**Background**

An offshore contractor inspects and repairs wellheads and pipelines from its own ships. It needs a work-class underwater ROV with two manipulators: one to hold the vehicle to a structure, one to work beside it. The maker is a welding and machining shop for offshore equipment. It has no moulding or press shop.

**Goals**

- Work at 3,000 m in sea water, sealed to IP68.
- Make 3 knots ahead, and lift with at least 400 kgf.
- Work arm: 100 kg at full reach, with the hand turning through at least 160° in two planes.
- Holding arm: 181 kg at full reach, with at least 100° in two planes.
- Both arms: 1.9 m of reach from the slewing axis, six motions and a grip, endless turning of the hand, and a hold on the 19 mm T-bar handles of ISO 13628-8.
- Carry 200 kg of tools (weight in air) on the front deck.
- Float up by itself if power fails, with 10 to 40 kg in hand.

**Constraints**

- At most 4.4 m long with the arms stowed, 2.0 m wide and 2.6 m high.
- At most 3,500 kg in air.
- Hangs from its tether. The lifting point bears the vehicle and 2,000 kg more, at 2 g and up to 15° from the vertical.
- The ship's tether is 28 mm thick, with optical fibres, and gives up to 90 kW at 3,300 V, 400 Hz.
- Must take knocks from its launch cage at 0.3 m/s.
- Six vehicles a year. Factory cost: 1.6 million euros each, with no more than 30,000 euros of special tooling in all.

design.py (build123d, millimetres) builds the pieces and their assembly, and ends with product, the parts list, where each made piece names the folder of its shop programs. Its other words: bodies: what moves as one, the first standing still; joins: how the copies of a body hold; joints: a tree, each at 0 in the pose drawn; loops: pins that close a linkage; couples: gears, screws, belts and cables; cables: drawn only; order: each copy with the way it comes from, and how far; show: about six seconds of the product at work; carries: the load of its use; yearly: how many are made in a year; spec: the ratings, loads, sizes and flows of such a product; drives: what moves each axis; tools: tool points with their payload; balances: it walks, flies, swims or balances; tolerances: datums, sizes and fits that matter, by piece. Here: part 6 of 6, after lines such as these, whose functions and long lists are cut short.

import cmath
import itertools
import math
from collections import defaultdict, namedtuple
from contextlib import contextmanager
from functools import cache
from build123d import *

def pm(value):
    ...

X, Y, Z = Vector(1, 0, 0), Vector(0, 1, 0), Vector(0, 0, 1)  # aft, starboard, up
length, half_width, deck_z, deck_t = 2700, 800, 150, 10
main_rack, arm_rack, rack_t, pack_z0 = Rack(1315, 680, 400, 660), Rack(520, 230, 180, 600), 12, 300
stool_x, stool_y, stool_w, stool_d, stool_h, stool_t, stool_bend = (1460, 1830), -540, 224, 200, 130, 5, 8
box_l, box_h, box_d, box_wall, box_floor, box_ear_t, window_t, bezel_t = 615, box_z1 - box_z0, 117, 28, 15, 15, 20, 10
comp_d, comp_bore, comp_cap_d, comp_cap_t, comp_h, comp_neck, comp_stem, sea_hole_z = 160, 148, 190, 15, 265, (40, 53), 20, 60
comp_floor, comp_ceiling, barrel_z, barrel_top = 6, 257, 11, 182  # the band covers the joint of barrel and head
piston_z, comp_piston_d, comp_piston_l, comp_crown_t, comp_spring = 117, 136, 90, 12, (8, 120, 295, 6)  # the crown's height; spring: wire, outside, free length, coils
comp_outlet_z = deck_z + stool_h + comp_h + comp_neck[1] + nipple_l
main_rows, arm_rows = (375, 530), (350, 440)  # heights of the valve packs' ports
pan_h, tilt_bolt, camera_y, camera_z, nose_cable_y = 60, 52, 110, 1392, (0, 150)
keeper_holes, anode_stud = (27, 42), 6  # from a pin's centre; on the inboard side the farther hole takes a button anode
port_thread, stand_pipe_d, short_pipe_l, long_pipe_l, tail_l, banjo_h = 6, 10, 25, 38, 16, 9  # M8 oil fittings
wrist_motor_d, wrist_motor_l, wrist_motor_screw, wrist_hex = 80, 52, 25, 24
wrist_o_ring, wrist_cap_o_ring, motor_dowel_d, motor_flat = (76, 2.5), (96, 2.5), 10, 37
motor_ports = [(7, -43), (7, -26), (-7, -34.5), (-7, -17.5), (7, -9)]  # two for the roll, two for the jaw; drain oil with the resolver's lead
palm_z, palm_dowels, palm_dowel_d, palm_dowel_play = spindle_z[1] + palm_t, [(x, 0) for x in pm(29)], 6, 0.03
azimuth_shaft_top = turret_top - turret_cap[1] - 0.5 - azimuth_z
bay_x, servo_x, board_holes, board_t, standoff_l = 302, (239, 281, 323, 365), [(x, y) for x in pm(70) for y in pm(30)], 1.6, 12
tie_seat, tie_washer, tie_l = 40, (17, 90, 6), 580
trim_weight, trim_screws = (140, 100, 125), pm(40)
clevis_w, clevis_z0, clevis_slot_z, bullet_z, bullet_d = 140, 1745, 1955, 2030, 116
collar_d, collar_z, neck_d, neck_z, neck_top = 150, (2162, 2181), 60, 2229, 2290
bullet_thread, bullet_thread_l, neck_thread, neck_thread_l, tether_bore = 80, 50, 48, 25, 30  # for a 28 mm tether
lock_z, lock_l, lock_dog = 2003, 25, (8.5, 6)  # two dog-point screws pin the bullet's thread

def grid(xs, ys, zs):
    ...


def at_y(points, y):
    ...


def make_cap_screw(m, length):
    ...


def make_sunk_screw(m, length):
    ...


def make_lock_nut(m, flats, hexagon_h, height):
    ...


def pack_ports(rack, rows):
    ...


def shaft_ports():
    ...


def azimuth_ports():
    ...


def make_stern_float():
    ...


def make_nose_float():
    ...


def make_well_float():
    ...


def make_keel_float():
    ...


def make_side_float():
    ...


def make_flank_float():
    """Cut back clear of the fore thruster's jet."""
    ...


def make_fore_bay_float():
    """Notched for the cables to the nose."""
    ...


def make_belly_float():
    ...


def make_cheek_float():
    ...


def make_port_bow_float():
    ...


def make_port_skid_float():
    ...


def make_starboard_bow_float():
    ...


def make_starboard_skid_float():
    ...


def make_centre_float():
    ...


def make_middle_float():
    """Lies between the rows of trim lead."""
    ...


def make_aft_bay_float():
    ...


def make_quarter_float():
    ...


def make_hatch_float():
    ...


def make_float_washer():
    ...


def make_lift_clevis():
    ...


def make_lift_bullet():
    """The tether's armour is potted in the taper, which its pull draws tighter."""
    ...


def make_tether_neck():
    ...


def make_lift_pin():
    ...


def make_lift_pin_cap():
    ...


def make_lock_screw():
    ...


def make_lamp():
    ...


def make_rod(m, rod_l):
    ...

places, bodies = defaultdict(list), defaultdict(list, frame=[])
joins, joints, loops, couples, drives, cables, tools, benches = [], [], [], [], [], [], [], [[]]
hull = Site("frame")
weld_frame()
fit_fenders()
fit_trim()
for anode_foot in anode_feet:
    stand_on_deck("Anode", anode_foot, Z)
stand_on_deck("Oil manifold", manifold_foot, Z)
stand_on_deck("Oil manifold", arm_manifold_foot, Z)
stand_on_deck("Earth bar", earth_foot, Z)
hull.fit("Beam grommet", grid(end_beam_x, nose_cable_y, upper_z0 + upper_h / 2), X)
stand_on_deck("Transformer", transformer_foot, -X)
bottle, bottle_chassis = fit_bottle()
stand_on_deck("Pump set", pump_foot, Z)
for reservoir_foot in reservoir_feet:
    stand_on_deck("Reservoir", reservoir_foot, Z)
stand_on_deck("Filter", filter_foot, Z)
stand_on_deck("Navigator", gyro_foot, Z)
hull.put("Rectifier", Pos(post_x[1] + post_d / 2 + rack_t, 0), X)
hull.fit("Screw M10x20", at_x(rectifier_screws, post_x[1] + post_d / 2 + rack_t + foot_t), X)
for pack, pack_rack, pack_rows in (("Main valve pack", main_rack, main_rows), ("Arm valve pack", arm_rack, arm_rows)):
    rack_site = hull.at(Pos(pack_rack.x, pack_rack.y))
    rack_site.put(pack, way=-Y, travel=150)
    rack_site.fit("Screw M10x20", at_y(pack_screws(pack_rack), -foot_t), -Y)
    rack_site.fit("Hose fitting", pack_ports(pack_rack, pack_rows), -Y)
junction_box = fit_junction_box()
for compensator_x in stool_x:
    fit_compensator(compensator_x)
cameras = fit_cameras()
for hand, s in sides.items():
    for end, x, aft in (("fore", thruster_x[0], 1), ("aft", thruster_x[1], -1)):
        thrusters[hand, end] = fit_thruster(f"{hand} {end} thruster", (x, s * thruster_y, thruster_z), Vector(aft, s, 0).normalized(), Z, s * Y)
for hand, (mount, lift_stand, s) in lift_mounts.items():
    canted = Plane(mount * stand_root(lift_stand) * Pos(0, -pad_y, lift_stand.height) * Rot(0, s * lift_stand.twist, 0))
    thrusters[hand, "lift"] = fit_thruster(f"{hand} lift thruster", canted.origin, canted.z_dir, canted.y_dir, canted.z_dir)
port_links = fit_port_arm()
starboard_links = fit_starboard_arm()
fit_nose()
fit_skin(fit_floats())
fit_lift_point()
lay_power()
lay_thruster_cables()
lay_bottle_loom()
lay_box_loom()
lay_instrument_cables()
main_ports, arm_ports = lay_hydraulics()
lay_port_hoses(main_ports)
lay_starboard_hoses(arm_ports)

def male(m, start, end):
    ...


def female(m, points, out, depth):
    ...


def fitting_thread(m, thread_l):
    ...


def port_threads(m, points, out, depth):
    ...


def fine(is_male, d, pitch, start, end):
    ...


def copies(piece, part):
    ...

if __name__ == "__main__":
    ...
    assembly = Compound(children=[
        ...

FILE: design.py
        *copies("Stern float", make_stern_float()),  # Stern float
        *copies("Nose float", make_nose_float()),  # Nose float
        *copies("Well float", make_well_float()),  # Well float
        *copies("Keel float", make_keel_float()),  # Keel float
        *copies("Side float", make_side_float()),  # Side float
        *copies("Flank float", make_flank_float()),  # Flank float
        *copies("Fore bay float", make_fore_bay_float()),  # Fore bay float
        *copies("Aft bay float", make_aft_bay_float()),  # Aft bay float
        *copies("Belly float", make_belly_float()),  # Belly float
        *copies("Cheek float", make_cheek_float()),  # Cheek float
        *copies("Quarter float", make_quarter_float()),  # Quarter float
        *copies("Port bow float", make_port_bow_float()),  # Port bow float
        *copies("Port skid float", make_port_skid_float()),  # Port skid float
        *copies("Starboard bow float", make_starboard_bow_float()),  # Starboard bow float
        *copies("Starboard skid float", make_starboard_skid_float()),  # Starboard skid float
        *copies("Centre float", make_centre_float()),  # Centre float
        *copies("Middle float", make_middle_float()),  # Middle float
        *copies("Hatch float", make_hatch_float()),  # Hatch float
        *copies("Float washer", make_float_washer()),  # Float washer
        *copies("Lift clevis", make_lift_clevis()),  # Lift clevis
        *copies("Lift bullet", make_lift_bullet()),  # Lift bullet
        *copies("Tether neck", make_tether_neck()),  # Tether neck
        *copies("Lift pin", make_lift_pin()),  # Lift pin
        *copies("Lift pin cap", make_lift_pin_cap()),  # Lift pin cap
        *copies("Lock screw", make_lock_screw()),  # Lock screw
        *copies("Lamp", make_lamp()),  # Lamp
        *copies("Tie rod", make_rod(16, tie_l)),  # Tie rod
        *copies("Nut M16", make_lock_nut(16, 24, 14.8, 19.6)),  # Nut M16
        *copies("Screw M3x6", make_cap_screw(3, 6)),  # Screw M3x6
        *copies("Screw M4x12", make_cap_screw(4, 12)),  # Screw M4x12
        *copies("Screw M5x12", make_cap_screw(5, 12)),  # Screw M5x12
        *copies("Screw M5x30", make_cap_screw(5, 30)),  # Screw M5x30
        *copies("Screw M5x40", make_cap_screw(5, 40)),  # Screw M5x40
        *copies("Screw M5x45", make_cap_screw(5, 45)),  # Screw M5x45
        *copies("Screw M6x8", make_cap_screw(6, 8)),  # Screw M6x8
        *copies("Screw M6x16", make_cap_screw(6, 16)),  # Screw M6x16
        *copies("Screw M6x18", make_cap_screw(6, 18)),  # Screw M6x18
        *copies("Screw M6x20", make_cap_screw(6, 20)),  # Screw M6x20
        *copies("Screw M6x30", make_cap_screw(6, 30)),  # Screw M6x30
        *copies("Screw M6x45", make_cap_screw(6, 45)),  # Screw M6x45
        *copies("Screw M6x55", make_cap_screw(6, 55)),  # Screw M6x55
        *copies("Screw M8x16", make_cap_screw(8, 16)),  # Screw M8x16
        *copies("Screw M8x25", make_cap_screw(8, 25)),  # Screw M8x25
        *copies("Screw M8x30", make_cap_screw(8, 30)),  # Screw M8x30
        *copies("Screw M8x35", make_cap_screw(8, 35)),  # Screw M8x35
        *copies("Screw M8x40", make_cap_screw(8, 40)),  # Screw M8x40
        *copies("Screw M8x45", make_cap_screw(8, 45)),  # Screw M8x45
        *copies("Screw M8x50", make_cap_screw(8, 50)),  # Screw M8x50
        *copies("Screw M8x65", make_cap_screw(8, 65)),  # Screw M8x65
        *copies("Screw M8x70", make_cap_screw(8, 70)),  # Screw M8x70
        *copies("Screw M10x20", make_cap_screw(10, 20)),  # Screw M10x20
        *copies("Screw M10x35", make_cap_screw(10, 35)),  # Screw M10x35
        *copies("Screw M10x55", make_cap_screw(10, 55)),  # Screw M10x55
        *copies("Screw M12x35", make_cap_screw(12, 35)),  # Screw M12x35
        *copies("Screw M12x40", make_cap_screw(12, 40)),  # Screw M12x40
        *copies("Screw M12x60", make_cap_screw(12, 60)),  # Screw M12x60
        *copies("Screw M16x40", make_cap_screw(16, 40)),  # Screw M16x40
        *copies("Screw M16x50", make_cap_screw(16, 50)),  # Screw M16x50
        *copies("Sunk screw M4x16", make_sunk_screw(4, 16)),  # Sunk screw M4x16
        *copies("Sunk screw M5x20", make_sunk_screw(5, 20)),  # Sunk screw M5x20
        *copies("Sunk screw M6x20", make_sunk_screw(6, 20)),  # Sunk screw M6x20
        *copies("Sunk screw M6x30", make_sunk_screw(6, 30)),  # Sunk screw M6x30
        *copies("Sunk screw M6x40", make_sunk_screw(6, 40)),  # Sunk screw M6x40
        *copies("Sunk screw M8x20", make_sunk_screw(8, 20)),  # Sunk screw M8x20
        *copies("Sunk screw M8x25", make_sunk_screw(8, 25)),  # Sunk screw M8x25
        *copies("Sunk screw M10x25", make_sunk_screw(10, 25)),  # Sunk screw M10x25
        *copies("Sunk screw M12x30", make_sunk_screw(12, 30)),  # Sunk screw M12x30
        *copies("Sunk screw M12x40", make_sunk_screw(12, 40)),  # Sunk screw M12x40
    ])

a4 = {"material": "stainless steel 316", "finish": "stainless steel"}
product = {
    "name": "Work-class ROV with two manipulators",
    "yearly": 6,
    "pieces": {
        "Base side rail": {"folder": "base_side_rail", "material": "aluminium 6061-T6", "finish": "aluminium"},
        "Base end rail": {"folder": "base_end_rail", "material": "aluminium 6061-T6", "finish": "aluminium"},
        "Stringer": {"folder": "stringer", "material": "aluminium 6061-T6", "finish": "aluminium"},
        "Outrigger": {"folder": "outrigger", "material": "aluminium 6061-T6", "finish": "aluminium"},
        "Fore deck": {"folder": "fore_deck", "material": "aluminium 6061-T6", "finish": "aluminium"},
        "Middle deck": {"folder": "middle_deck", "material": "aluminium 6061-T6", "finish": "aluminium"},
        "Aft deck": {"folder": "aft_deck", "material": "aluminium 6061-T6", "finish": "aluminium"},
        "Post": {"folder": "post", "material": "aluminium 6061-T6", "finish": "aluminium"},
        "Starboard bow post": {"folder": "starboard_bow_post", "material": "aluminium 6061-T6", "finish": "aluminium"},
        "Port bow post": {"folder": "port_bow_post", "material": "aluminium 6061-T6", "finish": "aluminium"},
        "Stern post": {"folder": "stern_post", "material": "aluminium 6061-T6", "finish": "aluminium"},
        "Starboard upper rail": {"folder": "starboard_upper_rail", "material": "aluminium 6061-T6", "finish": "aluminium"},
        "Port upper rail": {"folder": "port_upper_rail", "material": "aluminium 6061-T6", "finish": "aluminium"},
        "Stern beam": {"folder": "stern_beam", "material": "aluminium 6061-T6", "finish": "aluminium"},
        "Cross beam": {"folder": "cross_beam", "material": "aluminium 6061-T6", "finish": "aluminium"},
        "End beam": {"folder": "end_beam", "material": "aluminium 6061-T6", "finish": "aluminium"},
        "Girder": {"folder": "girder", "material": "aluminium 6061-T6", "finish": "aluminium"},
        "Lift beam": {"folder": "lift_beam", "material": "aluminium 6061-T6", "finish": "aluminium"},
        "Lift box": {"folder": "lift_box", "material": "aluminium 6061-T6", "finish": "aluminium"},
        "Stern brace": {"folder": "stern_brace", "material": "aluminium 6061-T6", "finish": "#8c8c8e paint"},
        "Thruster hanger": {"folder": "thruster_hanger", "material": "aluminium 6061-T6", "finish": "aluminium"},
        "Thruster stand": {"folder": "thruster_stand", "material": "aluminium 6061-T6", "finish": "white paint"},
        "Stand foot": {"folder": "stand_foot", "material": "aluminium 6061-T6", "finish": "aluminium"},
        "Stern stand": {"folder": "stern_stand", "material": "aluminium 6061-T6", "finish": "white paint"},
        "Stern stand foot": {"folder": "stern_stand_foot", "material": "aluminium 6061-T6", "finish": "aluminium"},
        "Nose shelf": {"folder": "nose_shelf", "material": "aluminium 6061-T6", "finish": "aluminium"},
        "Nose bar": {"folder": "nose_bar", "material": "aluminium 6061-T6", "finish": "aluminium"},
        "Upright": {"folder": "upright", "material": "aluminium 6061-T6", "finish": "aluminium"},
        "Box shelf": {"folder": "box_shelf", "material": "aluminium 6061-T6", "finish": "aluminium"},
        "Main rack": {"folder": "main_rack", "material": "aluminium 6061-T6", "finish": "aluminium"},
        "Arm rack": {"folder": "arm_rack", "material": "aluminium 6061-T6", "finish": "aluminium"},
        "Rectifier plate": {"folder": "rectifier_plate", "material": "aluminium 6061-T6", "finish": "#3a3a3c paint"},
        "Stool": {"folder": "stool", "material": "aluminium 5052-H32", "finish": "#3a3a3c paint"},
        "Stool back": {"folder": "stool_back", "material": "aluminium 6061-T6", "finish": "#3a3a3c paint"},
        "Port pedestal": {"folder": "port_pedestal", "material": "aluminium 6061-T6", "finish": "#58585a paint"},
        "Starboard pedestal": {"folder": "starboard_pedestal", "material": "aluminium 6061-T6", "finish": "#58585a paint"},
        "Side fender": {"folder": "side_fender", "material": "HDPE", "finish": "black plastic"},
        "End fender": {"folder": "end_fender", "material": "HDPE", "finish": "black plastic"},
        "Bottle tube": {"folder": "bottle_tube", "material": "aluminium 6061-T6", "finish": "#2e2e30 paint"},
        "Blind cap": {"folder": "blind_cap", "material": "aluminium 6061-T6", "finish": "#3a3a3c paint"},
        "Socket cap": {"folder": "socket_cap", "material": "aluminium 6061-T6", "finish": "#3a3a3c paint"},
        "Chassis bar": {"folder": "chassis_bar", "material": "aluminium 6061-T6", "finish": "aluminium"},
        "Chassis plate": {"folder": "chassis_plate", "material": "aluminium 6061-T6", "finish": "aluminium"},
        "Gap pad": {"bought": "self-adhesive thermal gap pad 1.8 x 18 x 610, 5 W/m K, with a sliding film", "finish": "grey rubber", "material": "silicone"},
        "Controller board": {"folder": "controller_board", "material": "FR4", "finish": "green plastic"},
        "Valve board": {"folder": "valve_board", "material": "FR4", "finish": "green plastic"},
        "Bottle saddle": {"folder": "bottle_saddle", "material": "aluminium 6061-T6", "finish": "#3a3a3c paint"},
        "Bottle strap": {"folder": "bottle_strap", "material": "aluminium 6061-T6", "finish": "#3a3a3c paint"},
        "Junction box": {"folder": "junction_box", "material": "aluminium 6061-T6", "finish": "#3a3a3c paint"},
        "Window gasket": {"folder": "window_gasket", "material": "rubber NBR", "finish": "black rubber"},
        "Window": {"folder": "window", "material": "acrylic", "finish": "#6b5038 plastic"},
        "Window bezel": {"folder": "window_bezel", "material": "aluminium 6061-T6", "finish": "#454547 paint"},
        "Compensator barrel": {"folder": "compensator_barrel", "material": "aluminium 6061-T6", "finish": "#3a3a3c paint"},
        "Compensator base": {"folder": "compensator_base", "material": "aluminium 6061-T6", "finish": "#3a3a3c paint"},
        "Compensator head": {"folder": "compensator_head", "material": "aluminium 6061-T6", "finish": "#3a3a3c paint"},
        "Compensator piston": {"folder": "compensator_piston", "material": "acetal (POM)", "finish": "black plastic"},
        "Level stem": {"folder": "level_stem", "material": "stainless steel 316", "finish": "stainless steel"},
        "Stem guide": {"folder": "stem_guide", "material": "acetal (POM)", "finish": "black plastic"},
        "Compensator band": {"folder": "compensator_band", "material": "aluminium 6061-T6", "finish": "#3a3a3c paint"},
        "Diaphragm": {"bought": f"rolling diaphragm, bore {comp_bore}, piston {comp_piston_d}, height 100, with beaded flange, fabric-backed NBR", "finish": "black rubber", "material": "rubber NBR"},
        "Level switch": {"bought": "subsea inductive proximity switch M8x1, 24 V, PNP, with moulded lead", **a4, "threads": fitting_thread(8, 9)},
        "Compensator spring": {"folder": "compensator_spring", "material": "stainless steel 304", "finish": "stainless steel"},
        "Standoff": {"bought": "hexagon spacer M3x12, male and female", "finish": "brass", "material": "brass C360", "threads": male(3, (0, 0, 0), (0, 0, -4)) + female(3, [(0, 0, standoff_l)], Z, 8)},
        "Transformer": {"bought": "oil-filled subsea transformer 3300 V 400 Hz to 440 V, 85 kVA, cooled by the sea, with its own compensator", "finish": "stainless steel", "material": "stainless steel 316", "grams": 170000},
        "Pump set": {"bought": "subsea hydraulic power unit, 600 V 15 kW motor with drive, 39 L/min at 207 bar, relief 240 bar, unloading valve, control socket for RS485 and safe torque off", "finish": "#1e1e20 paint", "material": "aluminium A356", "grams": 160000},
        "Filter": {"bought": "high-pressure oil filter 10 um with bracket and 3/4-16 UNF ports", "finish": "stainless steel", "material": "stainless steel 316", "grams": 9000},
        "Reservoir": {"bought": "pressure-compensated oil reservoir 10 L with level sensor", "finish": "#343436 paint", "material": "aluminium 6061-T6", "grams": 28000},
        "Navigator": {"bought": "fibre-optic gyro with Doppler velocity log and depth gauge, 24 V 30 W", "finish": "#303032 paint", "material": "titanium grade 2", "grams": 19000},
        "Anode": {"bought": "bolt-on aluminium-indium anode 3.3 kg on a steel strap, with bonding tail", "finish": "zinc", "material": "aluminium A356", "grams": 3600},
        "Trim weight": {"bought": "lead trim weight 140 x 100 x 125, epoxy-coated, with two cast-in A4 inserts M10", "finish": "#3a3a3c paint", "material": "lead", "grams": 19700, "threads": female(10, grid(trim_screws, 0, 0), -Y, 34)},
        "Button anode": {"bought": "zinc button anode 30 x 12 with M6 stud", "finish": "zinc", "material": "zinc", "threads": male(6, (0, 0, 0), (0, 0, -anode_stud))},
        "Hose fitting": {"bought": "hydraulic hose coupling M12x1.5 with bonded seal, capped when spare", **a4, "threads": fitting_thread(12, 10)},
        "Small fitting": {"bought": "hose coupling M8x1 with face seal, 350 bar", **a4, "threads": fitting_thread(8, port_thread)},
        "Short stand pipe": {"bought": "extended hose coupling M8x1, 25 long, with face seal, 350 bar", **a4, "threads": fitting_thread(8, port_thread)},
        "Long stand pipe": {"bought": "extended hose coupling M8x1, 38 long, with face seal, 350 bar", **a4, "threads": fitting_thread(8, port_thread)},
        "Banjo": {"bought": "banjo hose end M8x1 with hollow screw and bonded seals, 350 bar", **a4, "threads": fitting_thread(8, port_thread)},
        "Oil nipple": {"bought": "hose nipple M12x1.5 with bonded seal and hose clip", **a4, "threads": fitting_thread(12, 10)},
        "Oil plug": {"bought": "socket screw plug M8x1 with sealing coat, for filling and bleeding", **a4, "threads": fitting_thread(8, 8)},
        "Oil manifold": {"bought": "nine-way low-pressure oil manifold with hose nipples, 1 bar relief valve and fill coupling", "finish": "aluminium", "material": "aluminium 6061-T6", "grams": 700},
        "Earth bar": {"bought": "tinned earth bar with nine studs", "finish": "zinc", "material": "copper", "grams": 720},
        "Earth lug": {"bought": "ring terminal M6 for 16 mm2 earth wire, with toothed washer", "finish": "zinc", "material": "copper"},
        "Beam grommet": {"bought": "grommet for an 80 hole in 8 plate", "finish": "black rubber", "material": "rubber NBR"},
        "Rectifier": {"bought": "oil-filled rectifier and distribution unit, 440 V AC to 600 V DC 140 A, with fuses, pump contactor and ground-fault monitor on an RS485 node, control socket", "finish": "#2e2e30 paint", "material": "aluminium 6061-T6", "grams": 55000},
        "Main valve pack": {"bought": "ten-function proportional valve pack with load-holding valves, 24 V", "finish": "#343436 paint", "material": "aluminium 6061-T6", "grams": 62000, "threads": port_threads(12, pack_ports(main_rack, main_rows), -Y, 14)},
        "Arm valve pack": {"bought": "four-function isolation and tooling valve pack, 24 V", "finish": "#14307a paint", "material": "aluminium 6061-T6", "grams": 20000, "threads": port_threads(12, pack_ports(arm_rack, arm_rows), -Y, 14)},
        "Thruster drive": {"bought": "brushless servo drive 800 V 25 A with Hall input, RS485 and safe torque off", "finish": "black plastic", "material": "aluminium 6061-T6", "grams": 1100},
        "Converter": {"bought": "DC converter 600 V to 26 V 1500 W, fused", "finish": "aluminium", "material": "aluminium 6061-T6", "grams": 1300},
        "Multiplexer": {"bought": "fibre multiplexer for video, Ethernet and eight isolated RS485 lines, 24 V 15 W", "finish": "aluminium", "material": "aluminium 6061-T6", "grams": 500},
        "Bus block": {"bought": "two-pole DC busbar block 1000 V 160 A with eight branches, each with a 20 A fuse", "finish": "grey plastic", "material": "PA6-GF30 V0", "grams": 700},
        "Fill plug": {"bought": "oil fill plug M10x1 with O-ring, head 50", "finish": "#3a3a3c plastic", "material": "acetal (POM)", "threads": fitting_thread(10, window_t)},
        "Relief valve": {"bought": "1 bar relief valve M10x1 with O-ring, head 64", **a4, "threads": fitting_thread(10, window_t)},
        "Bleed plug": {"bought": "bleed plug M10x1 with O-ring, head 34", **a4, "threads": fitting_thread(10, window_t)},
        "Terminal rail": {"bought": "terminal rail with three 3.6 kV terminals, earth terminal and fibre splice tray", "finish": "grey plastic", "material": "PA6-GF30 V0", "grams": 900},
        "Pan drive": {"bought": "oil-filled worm-geared servo motor 24 V 20 N m with encoder, flange output", "finish": "#262628 paint", "material": "aluminium 6061-T6", "grams": 1000},
        "Pan flange": {"bought": "oil-filled worm-geared servo motor 24 V 20 N m with encoder, flange output", "finish": "#262628 paint", "material": "aluminium 6061-T6", "grams": 500, "threads": female(6, grid(pm(tilt_bolt), 0, -pan_h - 15), -Z, 14)},
        "Tilt drive": {"bought": "oil-filled worm-geared servo motor 24 V 20 N m with encoder, through shaft", "finish": "#262628 paint", "material": "aluminium 6061-T6", "grams": 1300},
        "Tilt shaft": {"bought": "oil-filled worm-geared servo motor 24 V 20 N m with encoder, through shaft", "finish": "#262628 paint", "material": "aluminium 6061-T6", "grams": 500},
        "Camera": {"bought": "subsea zoom camera with dome port, 24 V 8 W", "finish": "#222224 paint", "material": "titanium grade 2", "grams": 4200, "threads": female(6, grid(pm(20), 0, -48), -Z, 14)},
        "Compensator rod": {"bought": "ROD M8x290", **a4},
        "Nut M8": {"bought": "ISO7040 M8", **a4},
        "Bottle O ring": {"bought": "ORING 288x5", "material": "rubber NBR"},
        "Vacuum plug": {"bought": "subsea vacuum-test and vent plug M16x1.5 with two O-rings, 600 bar", **a4, "threads": fitting_thread(16, 11)},
        "Bottle relief valve": {"bought": "subsea housing relief valve M16x1.5 with O-ring, opens outward at 0.7 bar, holds 600 bar from outside", **a4, "threads": fitting_thread(16, 11)},
        "Duct": {"folder": "duct", "material": "aluminium A356", "finish": "#46265f paint"},
        "Spider": {"folder": "spider", "material": "aluminium 6061-T6", "finish": "anodised aluminium"},
        "Propeller": {"folder": "propeller", "material": "aluminium A356", "finish": "#b4b4b8 paint"},
        "Spinner": {"folder": "spinner", "material": "stainless steel 316", "finish": "stainless steel"},
        "Motor housing": {"folder": "motor_housing", "material": "aluminium 6061-T6", "finish": "#46265f paint"},
        "Output cone": {"folder": "output_cone", "material": "aluminium 6061-T6", "finish": "anodised aluminium"},
        "Motor cap": {"folder": "motor_cap", "material": "aluminium 6061-T6", "finish": "#46265f paint"},
        "Thruster shaft": {"folder": "thruster_shaft", "material": "stainless steel 316", "finish": "stainless steel"},
        "Rotor shaft": {"folder": "rotor_shaft", "material": "stainless steel 316", "finish": "stainless steel"},
        "Bearing spacer": {"folder": "bearing_spacer", "material": "aluminium 6061-T6", "finish": "aluminium"},
        "Terminal block": {"folder": "terminal_block", "material": "aluminium 6061-T6", "finish": "#5a2a80 paint"},
        "Terminal gasket": {"folder": "terminal_gasket", "material": "rubber NBR", "finish": "black rubber"},
        "Shaft key": {"bought": "parallel key DIN 6885 A 6x6x32, A4", "finish": "stainless steel", "material": "stainless steel 316"},
        "Connector": {"bought": "keyed subsea bulkhead connector M16x1.5 with O-ring and locking sleeve, 1000 V 25 A", "finish": "black rubber", "material": "stainless steel 316", "grams": 70, "threads": fitting_thread(16, 11)},
        "Power connector": {"bought": "keyed subsea bulkhead connector M24x1.5 with O-ring and locking sleeve, 1000 V 150 A", "finish": "black rubber", "material": "stainless steel 316", "grams": 160, "threads": fitting_thread(24, 15)},
        "Fibre connector": {"bought": "keyed subsea hybrid bulkhead connector M16x1.5 with O-ring and locking sleeve, one single-mode fibre and four 5 A contacts", "finish": "black rubber", "material": "stainless steel 316", "grams": 80, "threads": fitting_thread(16, 11)},
        "High-voltage connector": {"bought": "keyed subsea bulkhead connector M24x1.5 with O-ring, locking sleeve and fibre, 3600 V 25 A", "finish": "black rubber", "material": "stainless steel 316", "grams": 170, "threads": fitting_thread(24, 15)},
        "Motor shim": {"bought": "laminated shim 34 x 41.8 x 0.5", **a4},
        "Nose shim": {"bought": "laminated shim 45 x 51.8 x 0.5", **a4},
        "Thruster stator": {"bought": "frameless brushless motor 105 x 110 with Hall sensors, oil-cooled, 600 V 8.6 kW, 11 N m at 7500 rpm", "finish": "copper", "material": "electrical steel M270-35A", "grams": 3500},
        "Thruster rotor": {"bought": "frameless brushless motor 105 x 110 with Hall sensors, oil-cooled, 600 V 8.6 kW, 11 N m at 7500 rpm", "finish": "steel", "material": "electrical steel M270-35A", "grams": 1650},
        "Gear ring": {"bought": "planetary gearbox kit 100 x 28, 5:1, 70 N m, 8000 rpm in oil, with input bearing", "finish": "steel", "material": "alloy steel 42CrMo4", "grams": 1150},
        "Gear carrier": {"bought": "planetary gearbox kit 100 x 28, 5:1, 70 N m, 8000 rpm in oil, with input bearing", "finish": "steel", "material": "alloy steel 42CrMo4", "grams": 220},
        "Gear sun": {"bought": "planetary gearbox kit 100 x 28, 5:1, 70 N m, 8000 rpm in oil, with input bearing", "finish": "steel", "material": "alloy steel 42CrMo4", "grams": 60},
        "Nose bearing inner ring": {"bought": "BEARING 6205"},
        "Nose bearing outer ring": {"bought": "BEARING 6205"},
        "Tail bearing inner ring": {"bought": "BEARING 6004"},
        "Tail bearing outer ring": {"bought": "BEARING 6004"},
        "Shaft seal": {"bought": "seat of a mechanical seal 25 x 40 x 7.5, silicon carbide in an FKM cup", "finish": "black rubber", "material": "rubber FKM", "grams": 16},
        "Shaft seal head": {"bought": "head of a mechanical seal 25 x 39 x 23, silicon carbide face, FKM bellows, 316 spring and backing ring, 12 bar, 10 m/s", "finish": "black rubber", "material": "rubber FKM", "grams": 45},
        "Motor O ring": {"bought": "ORING 101x2.5", "material": "rubber NBR"},
        "Pin cap": {"folder": "pin_cap", "material": "stainless steel 316", "finish": "stainless steel"},
        "Stub pin": {"folder": "stub_pin", "material": "stainless steel 316", "finish": "stainless steel"},
        "Pivot bush": {"bought": "fibre-wound flanged bush 25 x 32 x 14 with PTFE liner, for seawater, 140 MPa oscillating", "finish": "black plastic", "material": "phenolic laminate"},
        "Claw bush": {"bought": "bronze-backed PTFE bush 20 x 23 x 12", "finish": "bronze", "material": "phosphor bronze"},
        "Link bush": {"bought": "bronze-backed PTFE bush 12 x 14 x 40", "finish": "bronze", "material": "phosphor bronze"},
        "Vane bush": {"bought": "bronze-backed PTFE bush 55 x 60 x 15, for oil, 140 MPa oscillating, 250 MPa static", "finish": "bronze", "material": "phosphor bronze"},
        "Wrist spindle": {"folder": "wrist_spindle", "material": "stainless steel 316", "finish": "stainless steel"},
        "Crosshead": {"folder": "crosshead", "material": "stainless steel 316", "finish": "stainless steel"},
        "Wrist motor": {"bought": "hydraulic gerotor motor 80 cm3 with resolver and two-way rotary union", "finish": "blackened steel", "material": "stainless steel 316", "grams": 1600, "threads": female(8, grid(0, pm(wrist_motor_screw), -wrist_motor_l), -Z, 14) + port_threads(8, at_y(motor_ports, -motor_flat), -Y, port_thread + 1)},
        "Wrist motor shaft": {"bought": "hydraulic gerotor motor 80 cm3 with resolver and two-way rotary union", "finish": "steel", "material": "stainless steel 316", "grams": 200},
        "Jaw cylinder": {"bought": "hydraulic cartridge cylinder 40/16 x 48, 250 bar, with a key socket in the rod", "finish": "stainless steel", "material": "stainless steel 316", "grams": 500},
        "Jaw piston": {"bought": "hydraulic cartridge cylinder 40/16 x 48, 250 bar, with a key socket in the rod", "finish": "chrome", "material": "stainless steel 316", "grams": 300, "threads": male(12, (0, 0, palm_z + 1), (0, 0, palm_z + 13))},
        "Short jaw cylinder": {"bought": "hydraulic cartridge cylinder 40/16 x 23, 250 bar, with a key socket in the rod", "finish": "stainless steel", "material": "stainless steel 316", "grams": 650},
        "Short jaw piston": {"bought": "hydraulic cartridge cylinder 40/16 x 23, 250 bar, with a key socket in the rod", "finish": "chrome", "material": "stainless steel 316", "grams": 300, "threads": male(12, (0, 0, palm_z + 1), (0, 0, palm_z + 13))},
        "Arm shim": {"bought": "laminated shim 88 x 99.8 x 0.5", **a4},
        "Azimuth shim": {"bought": "laminated shim 88 x 145.8 x 0.5", **a4},
        "Wrist bearing inner ring": {"bought": "stainless ball bearing 61914 C3, 70x100x16", "finish": "steel", "material": "stainless steel 420", "grams": 140},
        "Wrist bearing outer ring": {"bought": "stainless ball bearing 61914 C3, 70x100x16", "finish": "steel", "material": "stainless steel 420", "grams": 210},
        "Wrist seal": {"bought": "spring-loaded shaft seal 70x85x8 FKM", "finish": "black rubber", "material": "rubber FKM"},
        "Joint seal": {"bought": "spring-loaded shaft seal 55x90x7 FKM", "finish": "black rubber", "material": "rubber FKM"},
        "Azimuth seal": {"bought": "spring-loaded shaft seal 65x85x7 FKM", "finish": "black rubber", "material": "rubber FKM"},
        "Wrist O ring": {"bought": "ORING 76x2.5", "material": "rubber NBR"},
        "Wrist cap O ring": {"bought": "ORING 96x2.5", "material": "rubber NBR"},
        "Jaw foot O ring": {"bought": "ORING 42x2.5", "material": "rubber NBR"},
        "Jaw head O ring": {"bought": "ORING 43x2.5", "material": "rubber NBR"},
        "Stem O ring": {"bought": "ORING 9.5x1.5", "material": "rubber NBR"},
        "Azimuth O ring": {"bought": "ORING 96x2.5", "material": "rubber NBR"},
        "Washer M16": {"bought": "ISO7089 M16", **a4},
        "Dowel 6x20": {"bought": "ISO2338 6x20", **a4},
        "Dowel 10x20": {"bought": "ISO2338 10x20", **a4},

        "Diamond pin 10x23": {"bought": "ground diamond locating dowel pin of cold-drawn A4, shank 10 m6 x 13, head 9.95 x 10 with lands of 3.5", **a4},
        "Dowel 10x40": {"bought": "ground pin 10 m6 x 40 of cold-drawn Nitronic 60, yield 725 MPa", "finish": "stainless steel", "material": "stainless steel Nitronic 60"},
        "Dowel 12x65": {"bought": "ground pin 12 m6 x 65 of cold-drawn Nitronic 60, yield 725 MPa", "finish": "stainless steel", "material": "stainless steel Nitronic 60"},
        "Dowel 12x70": {"bought": "ground pin 12 m6 x 70 of cold-drawn Nitronic 60, yield 725 MPa", "finish": "stainless steel", "material": "stainless steel Nitronic 60"},
        "Dowel 16x50": {"bought": "ISO2338 16x50", **a4},
        "Dowel 16x90": {"bought": "ground pin 16 m6 x 90 of cold-drawn Nitronic 60, yield 725 MPa", "finish": "stainless steel", "material": "stainless steel Nitronic 60"},
        "Dowel 16x160": {"bought": "ISO2338 16x160", **a4},
        "Dowel 16x180": {"bought": "ISO2338 16x180", **a4},
        "Dowel 20x100": {"bought": "ground pin 20 m6 x 100 of cold-drawn Nitronic 60, yield 725 MPa", "finish": "stainless steel", "material": "stainless steel Nitronic 60"},
        "Port base plate": {"folder": "port_base_plate", "material": "aluminium 6061-T6", "finish": "#585856 paint"},
        "Port base lid": {"folder": "port_base_lid", "material": "aluminium 6061-T6", "finish": "#585856 paint"},
        "Port base web": {"folder": "port_base_web", "material": "aluminium 6061-T6", "finish": "#585856 paint"},
        "Hose guard": {"folder": "hose_guard", "material": "aluminium 6061-T6", "finish": "#585856 paint"},
        "Yoke block": {"folder": "yoke_block", "material": "aluminium 6061-T6", "finish": "#585856 paint"},
        "Left yoke cheek": {"folder": "left_yoke_cheek", "material": "aluminium 6061-T6", "finish": "#585856 paint"},
        "Right yoke cheek": {"folder": "right_yoke_cheek", "material": "aluminium 6061-T6", "finish": "#585856 paint"},
        "Left upper cheek": {"folder": "left_upper_cheek", "material": "aluminium 6061-T6", "finish": "#585856 paint"},
        "Right upper cheek": {"folder": "right_upper_cheek", "material": "aluminium 6061-T6", "finish": "#585856 paint"},
        "Upper arm back": {"folder": "upper_arm_back", "material": "aluminium 6061-T6", "finish": "#3a3a3c paint"},
        "Shoulder tie": {"folder": "shoulder_tie", "material": "aluminium 6061-T6", "finish": "#585856 paint"},
        "Elbow tie": {"folder": "elbow_tie", "material": "aluminium 6061-T6", "finish": "#585856 paint"},
        "Hose loop": {"folder": "hose_loop", "material": "aluminium 6061-T6", "finish": "#585856 paint"},
        "Left fore cheek": {"folder": "left_fore_cheek", "material": "aluminium 6061-T6", "finish": "#585856 paint"},
        "Right fore cheek": {"folder": "right_fore_cheek", "material": "aluminium 6061-T6", "finish": "#585856 paint"},
        "Forearm tie": {"folder": "forearm_tie", "material": "aluminium 6061-T6", "finish": "#585856 paint"},
        "Wrist tie": {"folder": "wrist_tie", "material": "aluminium 6061-T6", "finish": "#585856 paint"},
        "Forearm ridge": {"folder": "forearm_ridge", "material": "aluminium 6061-T6", "finish": "anodised aluminium"},
        "Left knuckle ear": {"folder": "left_knuckle_ear", "material": "aluminium 6061-T6", "finish": "#585856 paint"},
        "Right knuckle ear": {"folder": "right_knuckle_ear", "material": "aluminium 6061-T6", "finish": "#585856 paint"},
        "Front yaw fork": {"folder": "front_yaw_fork", "material": "aluminium 6061-T6", "finish": "#585856 paint"},
        "Rear yaw fork": {"folder": "rear_yaw_fork", "material": "aluminium 6061-T6", "finish": "#585856 paint"},
        "Wrist hood": {"folder": "wrist_hood", "material": "aluminium 5052-H32", "finish": "#585856 paint"},
        "Port wrist block": {"folder": "port_wrist_block", "material": "aluminium 6061-T6", "finish": "#585856 paint"},
        "Port wrist housing": {"folder": "port_wrist_housing", "material": "aluminium 6061-T6", "finish": "#585856 paint"},
        "Port wrist cap": {"folder": "port_wrist_cap", "material": "aluminium 6061-T6", "finish": "#585856 paint"},
        "Port palm": {"folder": "port_palm", "material": "aluminium 6061-T6", "finish": "#585856 paint"},
        "Claw crosshead": {"folder": "claw_crosshead", "material": "stainless steel 316", "finish": "stainless steel"},
        "Claw finger": {"folder": "claw_finger", "material": "stainless steel 316", "finish": "stainless steel"},
        "Inner claw spacer": {"folder": "inner_claw_spacer", "material": "acetal (POM)", "finish": "black plastic"},
        "Outer claw spacer": {"folder": "outer_claw_spacer", "material": "acetal (POM)", "finish": "black plastic"},
        "Thumb spacer": {"folder": "thumb_spacer", "material": "acetal (POM)", "finish": "black plastic"},
        "Slider spacer": {"folder": "slider_spacer", "material": "acetal (POM)", "finish": "black plastic"},
        "Jaw slider": {"folder": "jaw_slider", "material": "phosphor bronze", "finish": "bronze"},
        "Claw slider": {"folder": "claw_slider", "material": "phosphor bronze", "finish": "bronze"},
        "Base pin": {"folder": "base_pin", "material": "stainless steel 17-4PH", "finish": "stainless steel"},
        "Yoke pin": {"folder": "yoke_pin", "material": "stainless steel 17-4PH", "finish": "stainless steel"},
        "Arm pin": {"folder": "arm_pin", "material": "stainless steel 17-4PH", "finish": "stainless steel"},
        "Forearm pin": {"folder": "forearm_pin", "material": "stainless steel 17-4PH", "finish": "stainless steel"},
        "Forearm pin cap": {"folder": "forearm_pin_cap", "material": "stainless steel 316", "finish": "stainless steel"},
        "Port yaw barrel": {"bought": "subsea hydraulic cylinder 50/18 x 62 with trunnion sockets, 250 bar, PTFE-lined eyes", "finish": "stainless steel", "material": "stainless steel 316", "grams": 1000},
        "Port yaw rod": {"bought": "subsea hydraulic cylinder 50/18 x 62 with trunnion sockets, 250 bar, PTFE-lined eyes", "finish": "chrome", "material": "stainless steel 316", "grams": 350},
        "Arm grommet": {"bought": "grommet for a 50 hole in 12 plate", "finish": "black rubber", "material": "rubber NBR"},
        "Port azimuth barrel": {"bought": "subsea hydraulic cylinder 50/28 x 131, 250 bar, PTFE-lined eyes", "finish": "#4c4c4e paint", "material": "aluminium 6061-T6"},
        "Port azimuth rod": {"bought": "subsea hydraulic cylinder 50/28 x 131, 250 bar, PTFE-lined eyes", **a4},
        "Port shoulder barrel": {"bought": "subsea hydraulic cylinder 50/28 x 302, 250 bar, PTFE-lined eyes", "finish": "#4c4c4e paint", "material": "aluminium 6061-T6"},
        "Port shoulder rod": {"bought": "subsea hydraulic cylinder 50/28 x 302, 250 bar, PTFE-lined eyes", **a4},
        "Port elbow barrel": {"bought": "subsea hydraulic cylinder 63/32 x 176, 250 bar, PTFE-lined eyes", "finish": "#4c4c4e paint", "material": "aluminium 6061-T6"},
        "Port elbow rod": {"bought": "subsea hydraulic cylinder 63/32 x 176, 250 bar, PTFE-lined eyes", **a4},
        "Port pitch barrel": {"bought": "subsea hydraulic cylinder 50/22 x 143, 250 bar, PTFE-lined eyes", "finish": "#4c4c4e paint", "material": "aluminium 6061-T6"},
        "Port pitch rod": {"bought": "subsea hydraulic cylinder 50/22 x 143, 250 bar, PTFE-lined eyes", **a4},
        "Azimuth housing": {"folder": "azimuth_housing", "material": "aluminium 6061-T6", "finish": "#404042 paint"},
        "Azimuth cover": {"folder": "azimuth_cover", "material": "aluminium 6061-T6", "finish": "#404042 paint"},
        "Azimuth gland": {"folder": "azimuth_gland", "material": "aluminium 6061-T6", "finish": "aluminium"},
        "Turret block": {"folder": "turret_block", "material": "aluminium 6061-T6", "finish": "#404042 paint"},
        "Turret cap": {"folder": "turret_cap", "material": "stainless steel 316", "finish": "stainless steel"},
        "Left turret cheek": {"folder": "left_turret_cheek", "material": "aluminium 6061-T6", "finish": "#404042 paint"},
        "Right turret cheek": {"folder": "right_turret_cheek", "material": "aluminium 6061-T6", "finish": "#404042 paint"},
        "Left boom plate": {"folder": "left_boom_plate", "material": "aluminium 6061-T6", "finish": "#404042 paint"},
        "Right boom plate": {"folder": "right_boom_plate", "material": "aluminium 6061-T6", "finish": "#404042 paint"},
        "Boom back": {"folder": "boom_back", "material": "aluminium 6061-T6", "finish": "#404042 paint"},
        "Boom belly": {"folder": "boom_belly", "material": "aluminium 6061-T6", "finish": "#404042 paint"},
        "Boom tie": {"folder": "boom_tie", "material": "aluminium 6061-T6", "finish": "#404042 paint"},
        "Elbow housing": {"folder": "elbow_housing", "material": "aluminium 6061-T6", "finish": "#404042 paint"},
        "Elbow strap": {"folder": "elbow_strap", "material": "aluminium 6061-T6", "finish": "#404042 paint"},
        "Wrist strap": {"folder": "wrist_strap", "material": "aluminium 6061-T6", "finish": "#404042 paint"},
        "Elbow thrust washer": {"folder": "elbow_thrust_washer", "material": "acetal (POM)", "finish": "black plastic"},
        "Wrist thrust washer": {"folder": "wrist_thrust_washer", "material": "acetal (POM)", "finish": "black plastic"},
        "Elbow strap cover": {"folder": "elbow_strap_cover", "material": "aluminium 6061-T6", "finish": "#404042 paint"},
        "Wrist strap cover": {"folder": "wrist_strap_cover", "material": "aluminium 6061-T6", "finish": "#404042 paint"},
        "Yaw cover": {"folder": "yaw_cover", "material": "aluminium 6061-T6", "finish": "#404042 paint"},
        "Elbow port cover": {"folder": "elbow_port_cover", "material": "aluminium 6061-T6", "finish": "#404042 paint"},
        "Pitch port cover": {"folder": "pitch_port_cover", "material": "aluminium 6061-T6", "finish": "#404042 paint"},
        "Forearm body": {"folder": "forearm_body", "material": "aluminium 6061-T6", "finish": "#404042 paint"},
        "Forearm lid": {"folder": "forearm_lid", "material": "aluminium 6061-T6", "finish": "#505052 paint"},
        "Forearm gasket": {"folder": "forearm_gasket", "material": "rubber NBR", "finish": "black rubber"},
        "Wrist knuckle": {"folder": "wrist_knuckle", "material": "aluminium 6061-T6", "finish": "#404042 paint"},
        "Starboard wrist block": {"folder": "starboard_wrist_block", "material": "aluminium 6061-T6", "finish": "#404042 paint"},
        "Starboard wrist housing": {"folder": "starboard_wrist_housing", "material": "aluminium 6061-T6", "finish": "anodised aluminium"},
        "Starboard wrist cap": {"folder": "starboard_wrist_cap", "material": "aluminium 6061-T6", "finish": "anodised aluminium"},
        "Starboard palm": {"folder": "starboard_palm", "material": "aluminium 6061-T6", "finish": "#585856 paint"},
        "Jaw crank": {"folder": "jaw_crank", "material": "stainless steel 316", "finish": "stainless steel"},
        "Jaw idler": {"folder": "jaw_idler", "material": "stainless steel 316", "finish": "stainless steel"},
        "Jaw": {"folder": "jaw", "material": "stainless steel 316", "finish": "stainless steel"},
        "Valve pod": {"bought": "oil-filled pod with three servo valves and load-holding valves, 24 V", "finish": "#303032 paint", "material": "aluminium 6061-T6", "grams": 4200},
        "Servo valve": {"bought": "miniature hydraulic servo valve with load-holding valves, 24 V 0.3 A", "finish": "aluminium", "material": "aluminium 6061-T6", "grams": 190},
        "Subplate": {"bought": "four-station subplate for miniature servo valves, ten bottom ports with O-rings, 250 bar", "finish": "aluminium", "material": "aluminium 6061-T6", "grams": 380},
        "Starboard shoulder barrel": {"bought": "subsea hydraulic cylinder 50/28 x 213 with stroke sensor, 250 bar, PTFE-lined eyes", "finish": "#4c4c4e paint", "material": "aluminium 6061-T6"},
        "Starboard shoulder rod": {"bought": "subsea hydraulic cylinder 50/28 x 213 with stroke sensor, 250 bar, PTFE-lined eyes", **a4},
        "Azimuth actuator": {"bought": "hydraulic vane actuator cartridge 146 x 128, chamber 134/71 x 44, 1320 N m, one shaft end", **a4, "grams": 8600, "threads": port_threads(8, azimuth_ports(), -X, port_thread + 1)},
        "Azimuth actuator shaft": {"bought": "hydraulic vane actuator cartridge 146 x 128, chamber 134/71 x 44, 1320 N m, one shaft end", **a4, "grams": 6400, "threads": female(12, [(0, 0, azimuth_shaft_top)], Z, 30)},
        "Azimuth bearing inner ring": {"bought": "stainless tapered roller bearing 32013, 65x100x23", "finish": "steel", "material": "stainless steel 420", "grams": 260},
        "Azimuth resolver rotor": {"bought": "potted pancake resolver 71x94x6", "finish": "copper", "material": "electrical steel M270-35A", "grams": 35},
        "Azimuth bearing outer ring": {"bought": "stainless tapered roller bearing 32013, 65x100x23", "finish": "steel", "material": "stainless steel 420", "grams": 400},
        "Azimuth resolver stator": {"bought": "potted pancake resolver 71x94x6", "finish": "copper", "material": "electrical steel M270-35A", "grams": 90},
        "Elbow actuator": {"bought": "hydraulic vane actuator cartridge 134 x 120, chamber 122/58 x 63, 1560 N m, ported through shaft", **a4, "grams": 6500},
        "Elbow actuator shaft": {"bought": "hydraulic vane actuator cartridge 134 x 120, chamber 122/58 x 63, 1560 N m, ported through shaft", **a4, "grams": 2900, "threads": port_threads(8, shaft_ports(), -Z, port_thread + 1)},
        "Elbow resolver rotor": {"bought": "potted pancake resolver 55x84x6, wound on its inner ring", "finish": "copper", "material": "electrical steel M270-35A", "grams": 35},
        "Elbow resolver stator": {"bought": "potted pancake resolver 55x84x6, wound on its inner ring", "finish": "copper", "material": "electrical steel M270-35A", "grams": 90},
        "Knuckle actuator": {"bought": "hydraulic vane actuator cartridge 108 x 120, chamber 96/58 x 63, 750 N m, ported through shaft", **a4, "grams": 3700},
        "Knuckle actuator shaft": {"bought": "hydraulic vane actuator cartridge 108 x 120, chamber 96/58 x 63, 750 N m, ported through shaft", **a4, "grams": 2800, "threads": port_threads(8, shaft_ports(), -Z, port_thread + 1)},
        "Knuckle resolver rotor": {"bought": "potted pancake resolver 55x84x6, wound on its inner ring", "finish": "copper", "material": "electrical steel M270-35A", "grams": 35},
        "Knuckle resolver stator": {"bought": "potted pancake resolver 55x84x6, wound on its inner ring", "finish": "copper", "material": "electrical steel M270-35A", "grams": 90},
        "Boom pin": {"folder": "boom_pin", "material": "stainless steel 17-4PH", "finish": "stainless steel"},
        "Turret pin": {"folder": "turret_pin", "material": "stainless steel 17-4PH", "finish": "stainless steel"},
        "Starboard bow plate": {"folder": "starboard_bow_plate", "material": "ASA", "finish": "#6a45b5 paint"},
        "Port bow plate": {"folder": "port_bow_plate", "material": "ASA", "finish": "#6a45b5 paint"},
        "Starboard stern plate": {"folder": "starboard_stern_plate", "material": "aluminium 5052-H32", "finish": "#6a45b5 paint"},
        "Port stern plate": {"folder": "port_stern_plate", "material": "aluminium 5052-H32", "finish": "#6a45b5 paint"},
        "Upper panel": {"folder": "upper_panel", "material": "ASA", "finish": "white plastic"},
        "Starboard fore panel": {"folder": "starboard_fore_panel", "material": "ASA", "finish": "white plastic"},
        "Port fore panel": {"folder": "port_fore_panel", "material": "ASA", "finish": "white plastic"},
        "Starboard hatch": {"folder": "starboard_hatch", "material": "ASA", "finish": "white plastic"},
        "Port hatch": {"folder": "port_hatch", "material": "ASA", "finish": "white plastic"},
        "Hatch button": {"folder": "hatch_button", "material": "acetal (POM)", "finish": "white plastic"},
        "Starboard aft panel": {"folder": "starboard_aft_panel", "material": "ASA", "finish": "white plastic"},
        "Port aft panel": {"folder": "port_aft_panel", "material": "ASA", "finish": "white plastic"},
        "Nose plate": {"folder": "nose_plate", "material": "ASA", "finish": "#7d58a8 paint"},
        "Nose roof": {"folder": "nose_roof", "material": "ASA", "finish": "#a887c8 plastic"},
        "Fore float": {"folder": "fore_float", "material": "foam", "finish": "white plastic"},
        "Aft float": {"folder": "aft_float", "material": "foam", "finish": "white plastic"},
        "Stern float": {"folder": "stern_float", "material": "foam", "finish": "white plastic"},
        "Nose float": {"folder": "nose_float", "material": "foam", "finish": "white plastic"},
        "Well float": {"folder": "well_float", "material": "foam", "finish": "white plastic"},
        "Keel float": {"folder": "keel_float", "material": "foam", "finish": "white plastic"},
        "Side float": {"folder": "side_float", "material": "foam", "finish": "white plastic"},
        "Flank float": {"folder": "flank_float", "material": "foam", "finish": "white plastic"},
        "Fore bay float": {"folder": "fore_bay_float", "material": "foam", "finish": "white plastic"},
        "Aft bay float": {"folder": "aft_bay_float", "material": "foam", "finish": "white plastic"},
        "Belly float": {"folder": "belly_float", "material": "foam", "finish": "white plastic"},
        "Cheek float": {"folder": "cheek_float", "material": "foam", "finish": "white plastic"},
        "Quarter float": {"folder": "quarter_float", "material": "foam", "finish": "white plastic"},
        "Port bow float": {"folder": "port_bow_float", "material": "foam", "finish": "white plastic"},
        "Port skid float": {"folder": "port_skid_float", "material": "foam", "finish": "white plastic"},
        "Starboard bow float": {"folder": "starboard_bow_float", "material": "foam", "finish": "white plastic"},
        "Starboard skid float": {"folder": "starboard_skid_float", "material": "foam", "finish": "white plastic"},
        "Centre float": {"folder": "centre_float", "material": "foam", "finish": "white plastic"},
        "Middle float": {"folder": "middle_float", "material": "foam", "finish": "white plastic"},
        "Hatch float": {"folder": "hatch_float", "material": "foam", "finish": "white plastic"},
        "Float washer": {"folder": "float_washer", "material": "stainless steel 316", "finish": "stainless steel"},
        "Lift clevis": {"folder": "lift_clevis", "material": "stainless steel 316", "finish": "stainless steel", "threads": fine(False, bullet_thread, 3, (0, 0, bullet_z), (0, 0, bullet_z - bullet_thread_l))},
        "Lift bullet": {"folder": "lift_bullet", "material": "stainless steel 316", "finish": "stainless steel", "threads": fine(True, bullet_thread, 3, (0, 0, bullet_z - 7), (0, 0, bullet_z - bullet_thread_l)) + fine(False, neck_thread, 2, (0, 0, neck_z), (0, 0, neck_z - neck_thread_l))},
        "Tether neck": {"folder": "tether_neck", "material": "stainless steel 316", "finish": "stainless steel", "threads": fine(True, neck_thread, 2, (0, 0, neck_z - 5), (0, 0, neck_z - neck_thread_l))},
        "Lift pin": {"folder": "lift_pin", "material": "stainless steel 316", "finish": "stainless steel"},
        "Lift pin cap": {"folder": "lift_pin_cap", "material": "stainless steel 316", "finish": "stainless steel"},
        "Lock screw": {"bought": "dog-point set screw DIN 915, M12 x 25, A4", **a4, "threads": male(12, (0, 0, 0), (0, 0, lock_dog[1] - lock_l))},
        "Lamp": {"bought": "subsea LED lamp 24 V 60 W, flanged", "finish": "#303032 paint", "material": "aluminium 6061-T6", "grams": 2600},
        "Tie rod": {"bought": "ROD M16x580", **a4},
        "Nut M16": {"bought": "ISO7040 M16", **a4},
        "Screw M3x6": {"bought": "ISO4762 M3x6", **a4},
        "Screw M4x12": {"bought": "ISO4762 M4x12", **a4},
        "Screw M5x12": {"bought": "ISO4762 M5x12", **a4},
        "Screw M5x30": {"bought": "ISO4762 M5x30", **a4},
        "Screw M5x40": {"bought": "ISO4762 M5x40", **a4},
        "Screw M5x45": {"bought": "ISO4762 M5x45", **a4},
        "Screw M6x8": {"bought": "ISO4762 M6x8", **a4},
        "Screw M6x16": {"bought": "ISO4762 M6x16", **a4},
        "Screw M6x18": {"bought": "ISO4762 M6x18", **a4},
        "Screw M6x20": {"bought": "ISO4762 M6x20", **a4},
        "Screw M6x30": {"bought": "ISO4762 M6x30", **a4},
        "Screw M6x45": {"bought": "ISO4762 M6x45", **a4},
        "Screw M6x55": {"bought": "ISO4762 M6x55", **a4},
        "Screw M8x16": {"bought": "ISO4762 M8x16", **a4},
        "Screw M8x25": {"bought": "ISO4762 M8x25", **a4},
        "Screw M8x30": {"bought": "ISO4762 M8x30", **a4},
        "Screw M8x35": {"bought": "ISO4762 M8x35", **a4},
        "Screw M8x40": {"bought": "ISO4762 M8x40", **a4},
        "Screw M8x45": {"bought": "ISO4762 M8x45", **a4},
        "Screw M8x50": {"bought": "ISO4762 M8x50", **a4},
        "Screw M8x65": {"bought": "ISO4762 M8x65", **a4},
        "Screw M8x70": {"bought": "ISO4762 M8x70", **a4},
        "Screw M10x20": {"bought": "ISO4762 M10x20", **a4},
        "Screw M10x35": {"bought": "ISO4762 M10x35", **a4},
        "Screw M10x55": {"bought": "ISO4762 M10x55", **a4},
        "Screw M12x35": {"bought": "ISO4762 M12x35", **a4},
        "Screw M12x40": {"bought": "ISO4762 M12x40", **a4},
        "Screw M12x60": {"bought": "ISO4762 M12x60", **a4},
        "Screw M16x40": {"bought": "ISO4762 M16x40", **a4},
        "Screw M16x50": {"bought": "ISO4762 M16x50", **a4},
        "Sunk screw M4x16": {"bought": "ISO10642 M4x16", **a4},
        "Sunk screw M5x20": {"bought": "ISO10642 M5x20", **a4},
        "Sunk screw M6x20": {"bought": "ISO10642 M6x20", **a4},
        "Sunk screw M6x30": {"bought": "ISO10642 M6x30", **a4},
        "Sunk screw M6x40": {"bought": "ISO10642 M6x40", **a4},
        "Sunk screw M8x20": {"bought": "ISO10642 M8x20", **a4},
        "Sunk screw M8x25": {"bought": "ISO10642 M8x25", **a4},
        "Sunk screw M10x25": {"bought": "ISO10642 M10x25", **a4},
        "Sunk screw M12x30": {"bought": "ISO10642 M12x30", **a4},
        "Sunk screw M12x40": {"bought": "ISO10642 M12x40", **a4},
    },
    "bodies": dict(bodies),
    "joins": joins,  # screws are A4-80, set in threadlocker, but those of anodes and earth bar in contact paste; it isn't listed as a join
    "joints": joints,  # the swing of a cylinder has no stop of its own: its loop bounds it
    "loops": loops,
    "couples": couples,
    "drives": drives,
    "tools": tools,  # the port arm lifts less in the last 12 degrees of its stow, where its cylinders near dead centre
    "order": benches[0],
    "tolerances": {"together": [["Port base web", "Port base plate"], ["Port base web", "Port base lid"]]},  # the dowel holes are reamed through the screwed-up base
    # It swims: with syntactic foam, oil and 197 kg of trim lead it weighs 3,140 kg, and floats level with 26 kg in hand, its buoyancy 370 above its weight.
    # 200 kg of tools take the place of 7 to 10 weights and it still floats; the stern thruster then levels it with 50 to 95 kgf. After cant and blockage the three lift 460 kgf.
    "balances": True,
    # Rails. 3,300 V 400 Hz, 15 A: ship, tether, junction box, transformer. 440 V, 110 A: transformer to rectifier.
    #   600 V DC, 135 A, fused in the rectifier: to the pump set (28 A), and through the bottle's power socket to the 160 A bus block.
    #   From there a 20 A fuse and a 2.5 mm2 pair to each of the seven drives (15 A, 18 A peak) and to the converter.
    #   26 V, 20 A: converter to the controller board, whose seven fused outlets feed the multiplexer and sockets 8 to 15; 9, 10 and 15 share one.
    # Data. The tether's fibre comes through the junction box and socket 15 to the multiplexer, which has an RS485 line each for the controller board and sockets 8 to 13 and 15.
    # Earth. The tether's earth core ends on the junction box. Box, bottle, transformer, rectifier, pump set, both arms' bases and both anodes each have a wire to the earth bar,
    #   whose screws bite in bare threads of the deck; the thrusters are bonded by their earth cores, and the arms' links carry button anodes.
    # Compensation oil. One compensator serves junction box and rectifier; the other only the thrusters, through a manifold. Each circuit has a 1 bar relief valve and a level switch.
    #   The reservoirs, through the second manifold, serve both valve packs, the pod and the forearm bay, and by the oil-filled drain and resolver hoses every rotary joint;
    #   what leaks in a joint goes back the same way.
    # Thrusters. Each stator and its Hall sensors: terminal block, hose, sockets 0 to 6, one 25 A drive each; RS485 from the controller board.
    # Port arm. Five cylinders, wrist motor with resolver, jaw: twin hoses from the main valve pack (26 V and RS485, socket 11).
    # Starboard arm. Oil, 26 V and RS485 through the arm valve pack (socket 12). Azimuth and elbow with their resolvers, shoulder with its stroke sensor: valve pod.
    #   The wrist with its three resolvers, and the jaw: servo valves and valve board in the forearm, by ten oil ports, three drain nipples and a socket.
    # Navigator: socket 8. Cameras, pan and tilt drives with their encoders: socket 13. Lamps: socket 14.
    # Rectifier: socket 9; its node works the contactor in the pump's branch and reports the ground-fault monitor. Pump set: socket 10; start, stop, speed, unloading valve and safe torque off.
    # The junction box's board (leak probe, reservoirs' levels; the compensators' switches on a 26 V plug of their own): socket 15.
    # Stop. The button on the ship's console opens the tether's supply; if the link is lost, the controller board drops the safe torque off of thrusters and pump (a 26 V loop),
    #   and all valves spring shut.
    "cables": cables,  # a pair, a twin hose or a bundle is drawn as one round cable, and tees, ties and clamps are left out
    "show": [
        {"move": {**{d["joint"]: 1080 for d in drives if "thruster" in d["joint"]}, "camera pan": 30, "camera tilt": -30}, "seconds": 1.2},
        {"move": {"port azimuth": 15, "port shoulder": -70, "port elbow": 75, "port wrist pitch": 50, "port wrist yaw": -20, "port wrist roll": 90, "port jaw": 44}, "seconds": 1.8},
        {"move": {"port jaw": 8, "starboard azimuth": 22, "starboard shoulder": -22, "starboard elbow": 70, "starboard wrist pitch": -30, "starboard wrist yaw": -22,
                  "starboard jaw": 22, "camera pan": -10}, "seconds": 1.5},
        {"move": {"starboard jaw": 4}, "seconds": 0.5},
        {"move": {"starboard wrist roll": 360}, "seconds": 1.2},
    ],
    "carries": [{"on": ["Fore deck-1"], "newtons": 2000}],  # 200 kg of tools, in air
    "spec": {"grams": 2450000, "volts": 600, "watts": 81000, "ip": 68,
             "flows": [{"of": "oil", "bar": 0.6, "in": [x, stool_y, deck_z + stool_h + comp_ceiling - 30], "out": [x, stool_y, comp_outlet_z - 2], "bore": 4} for x in stool_x]},
}
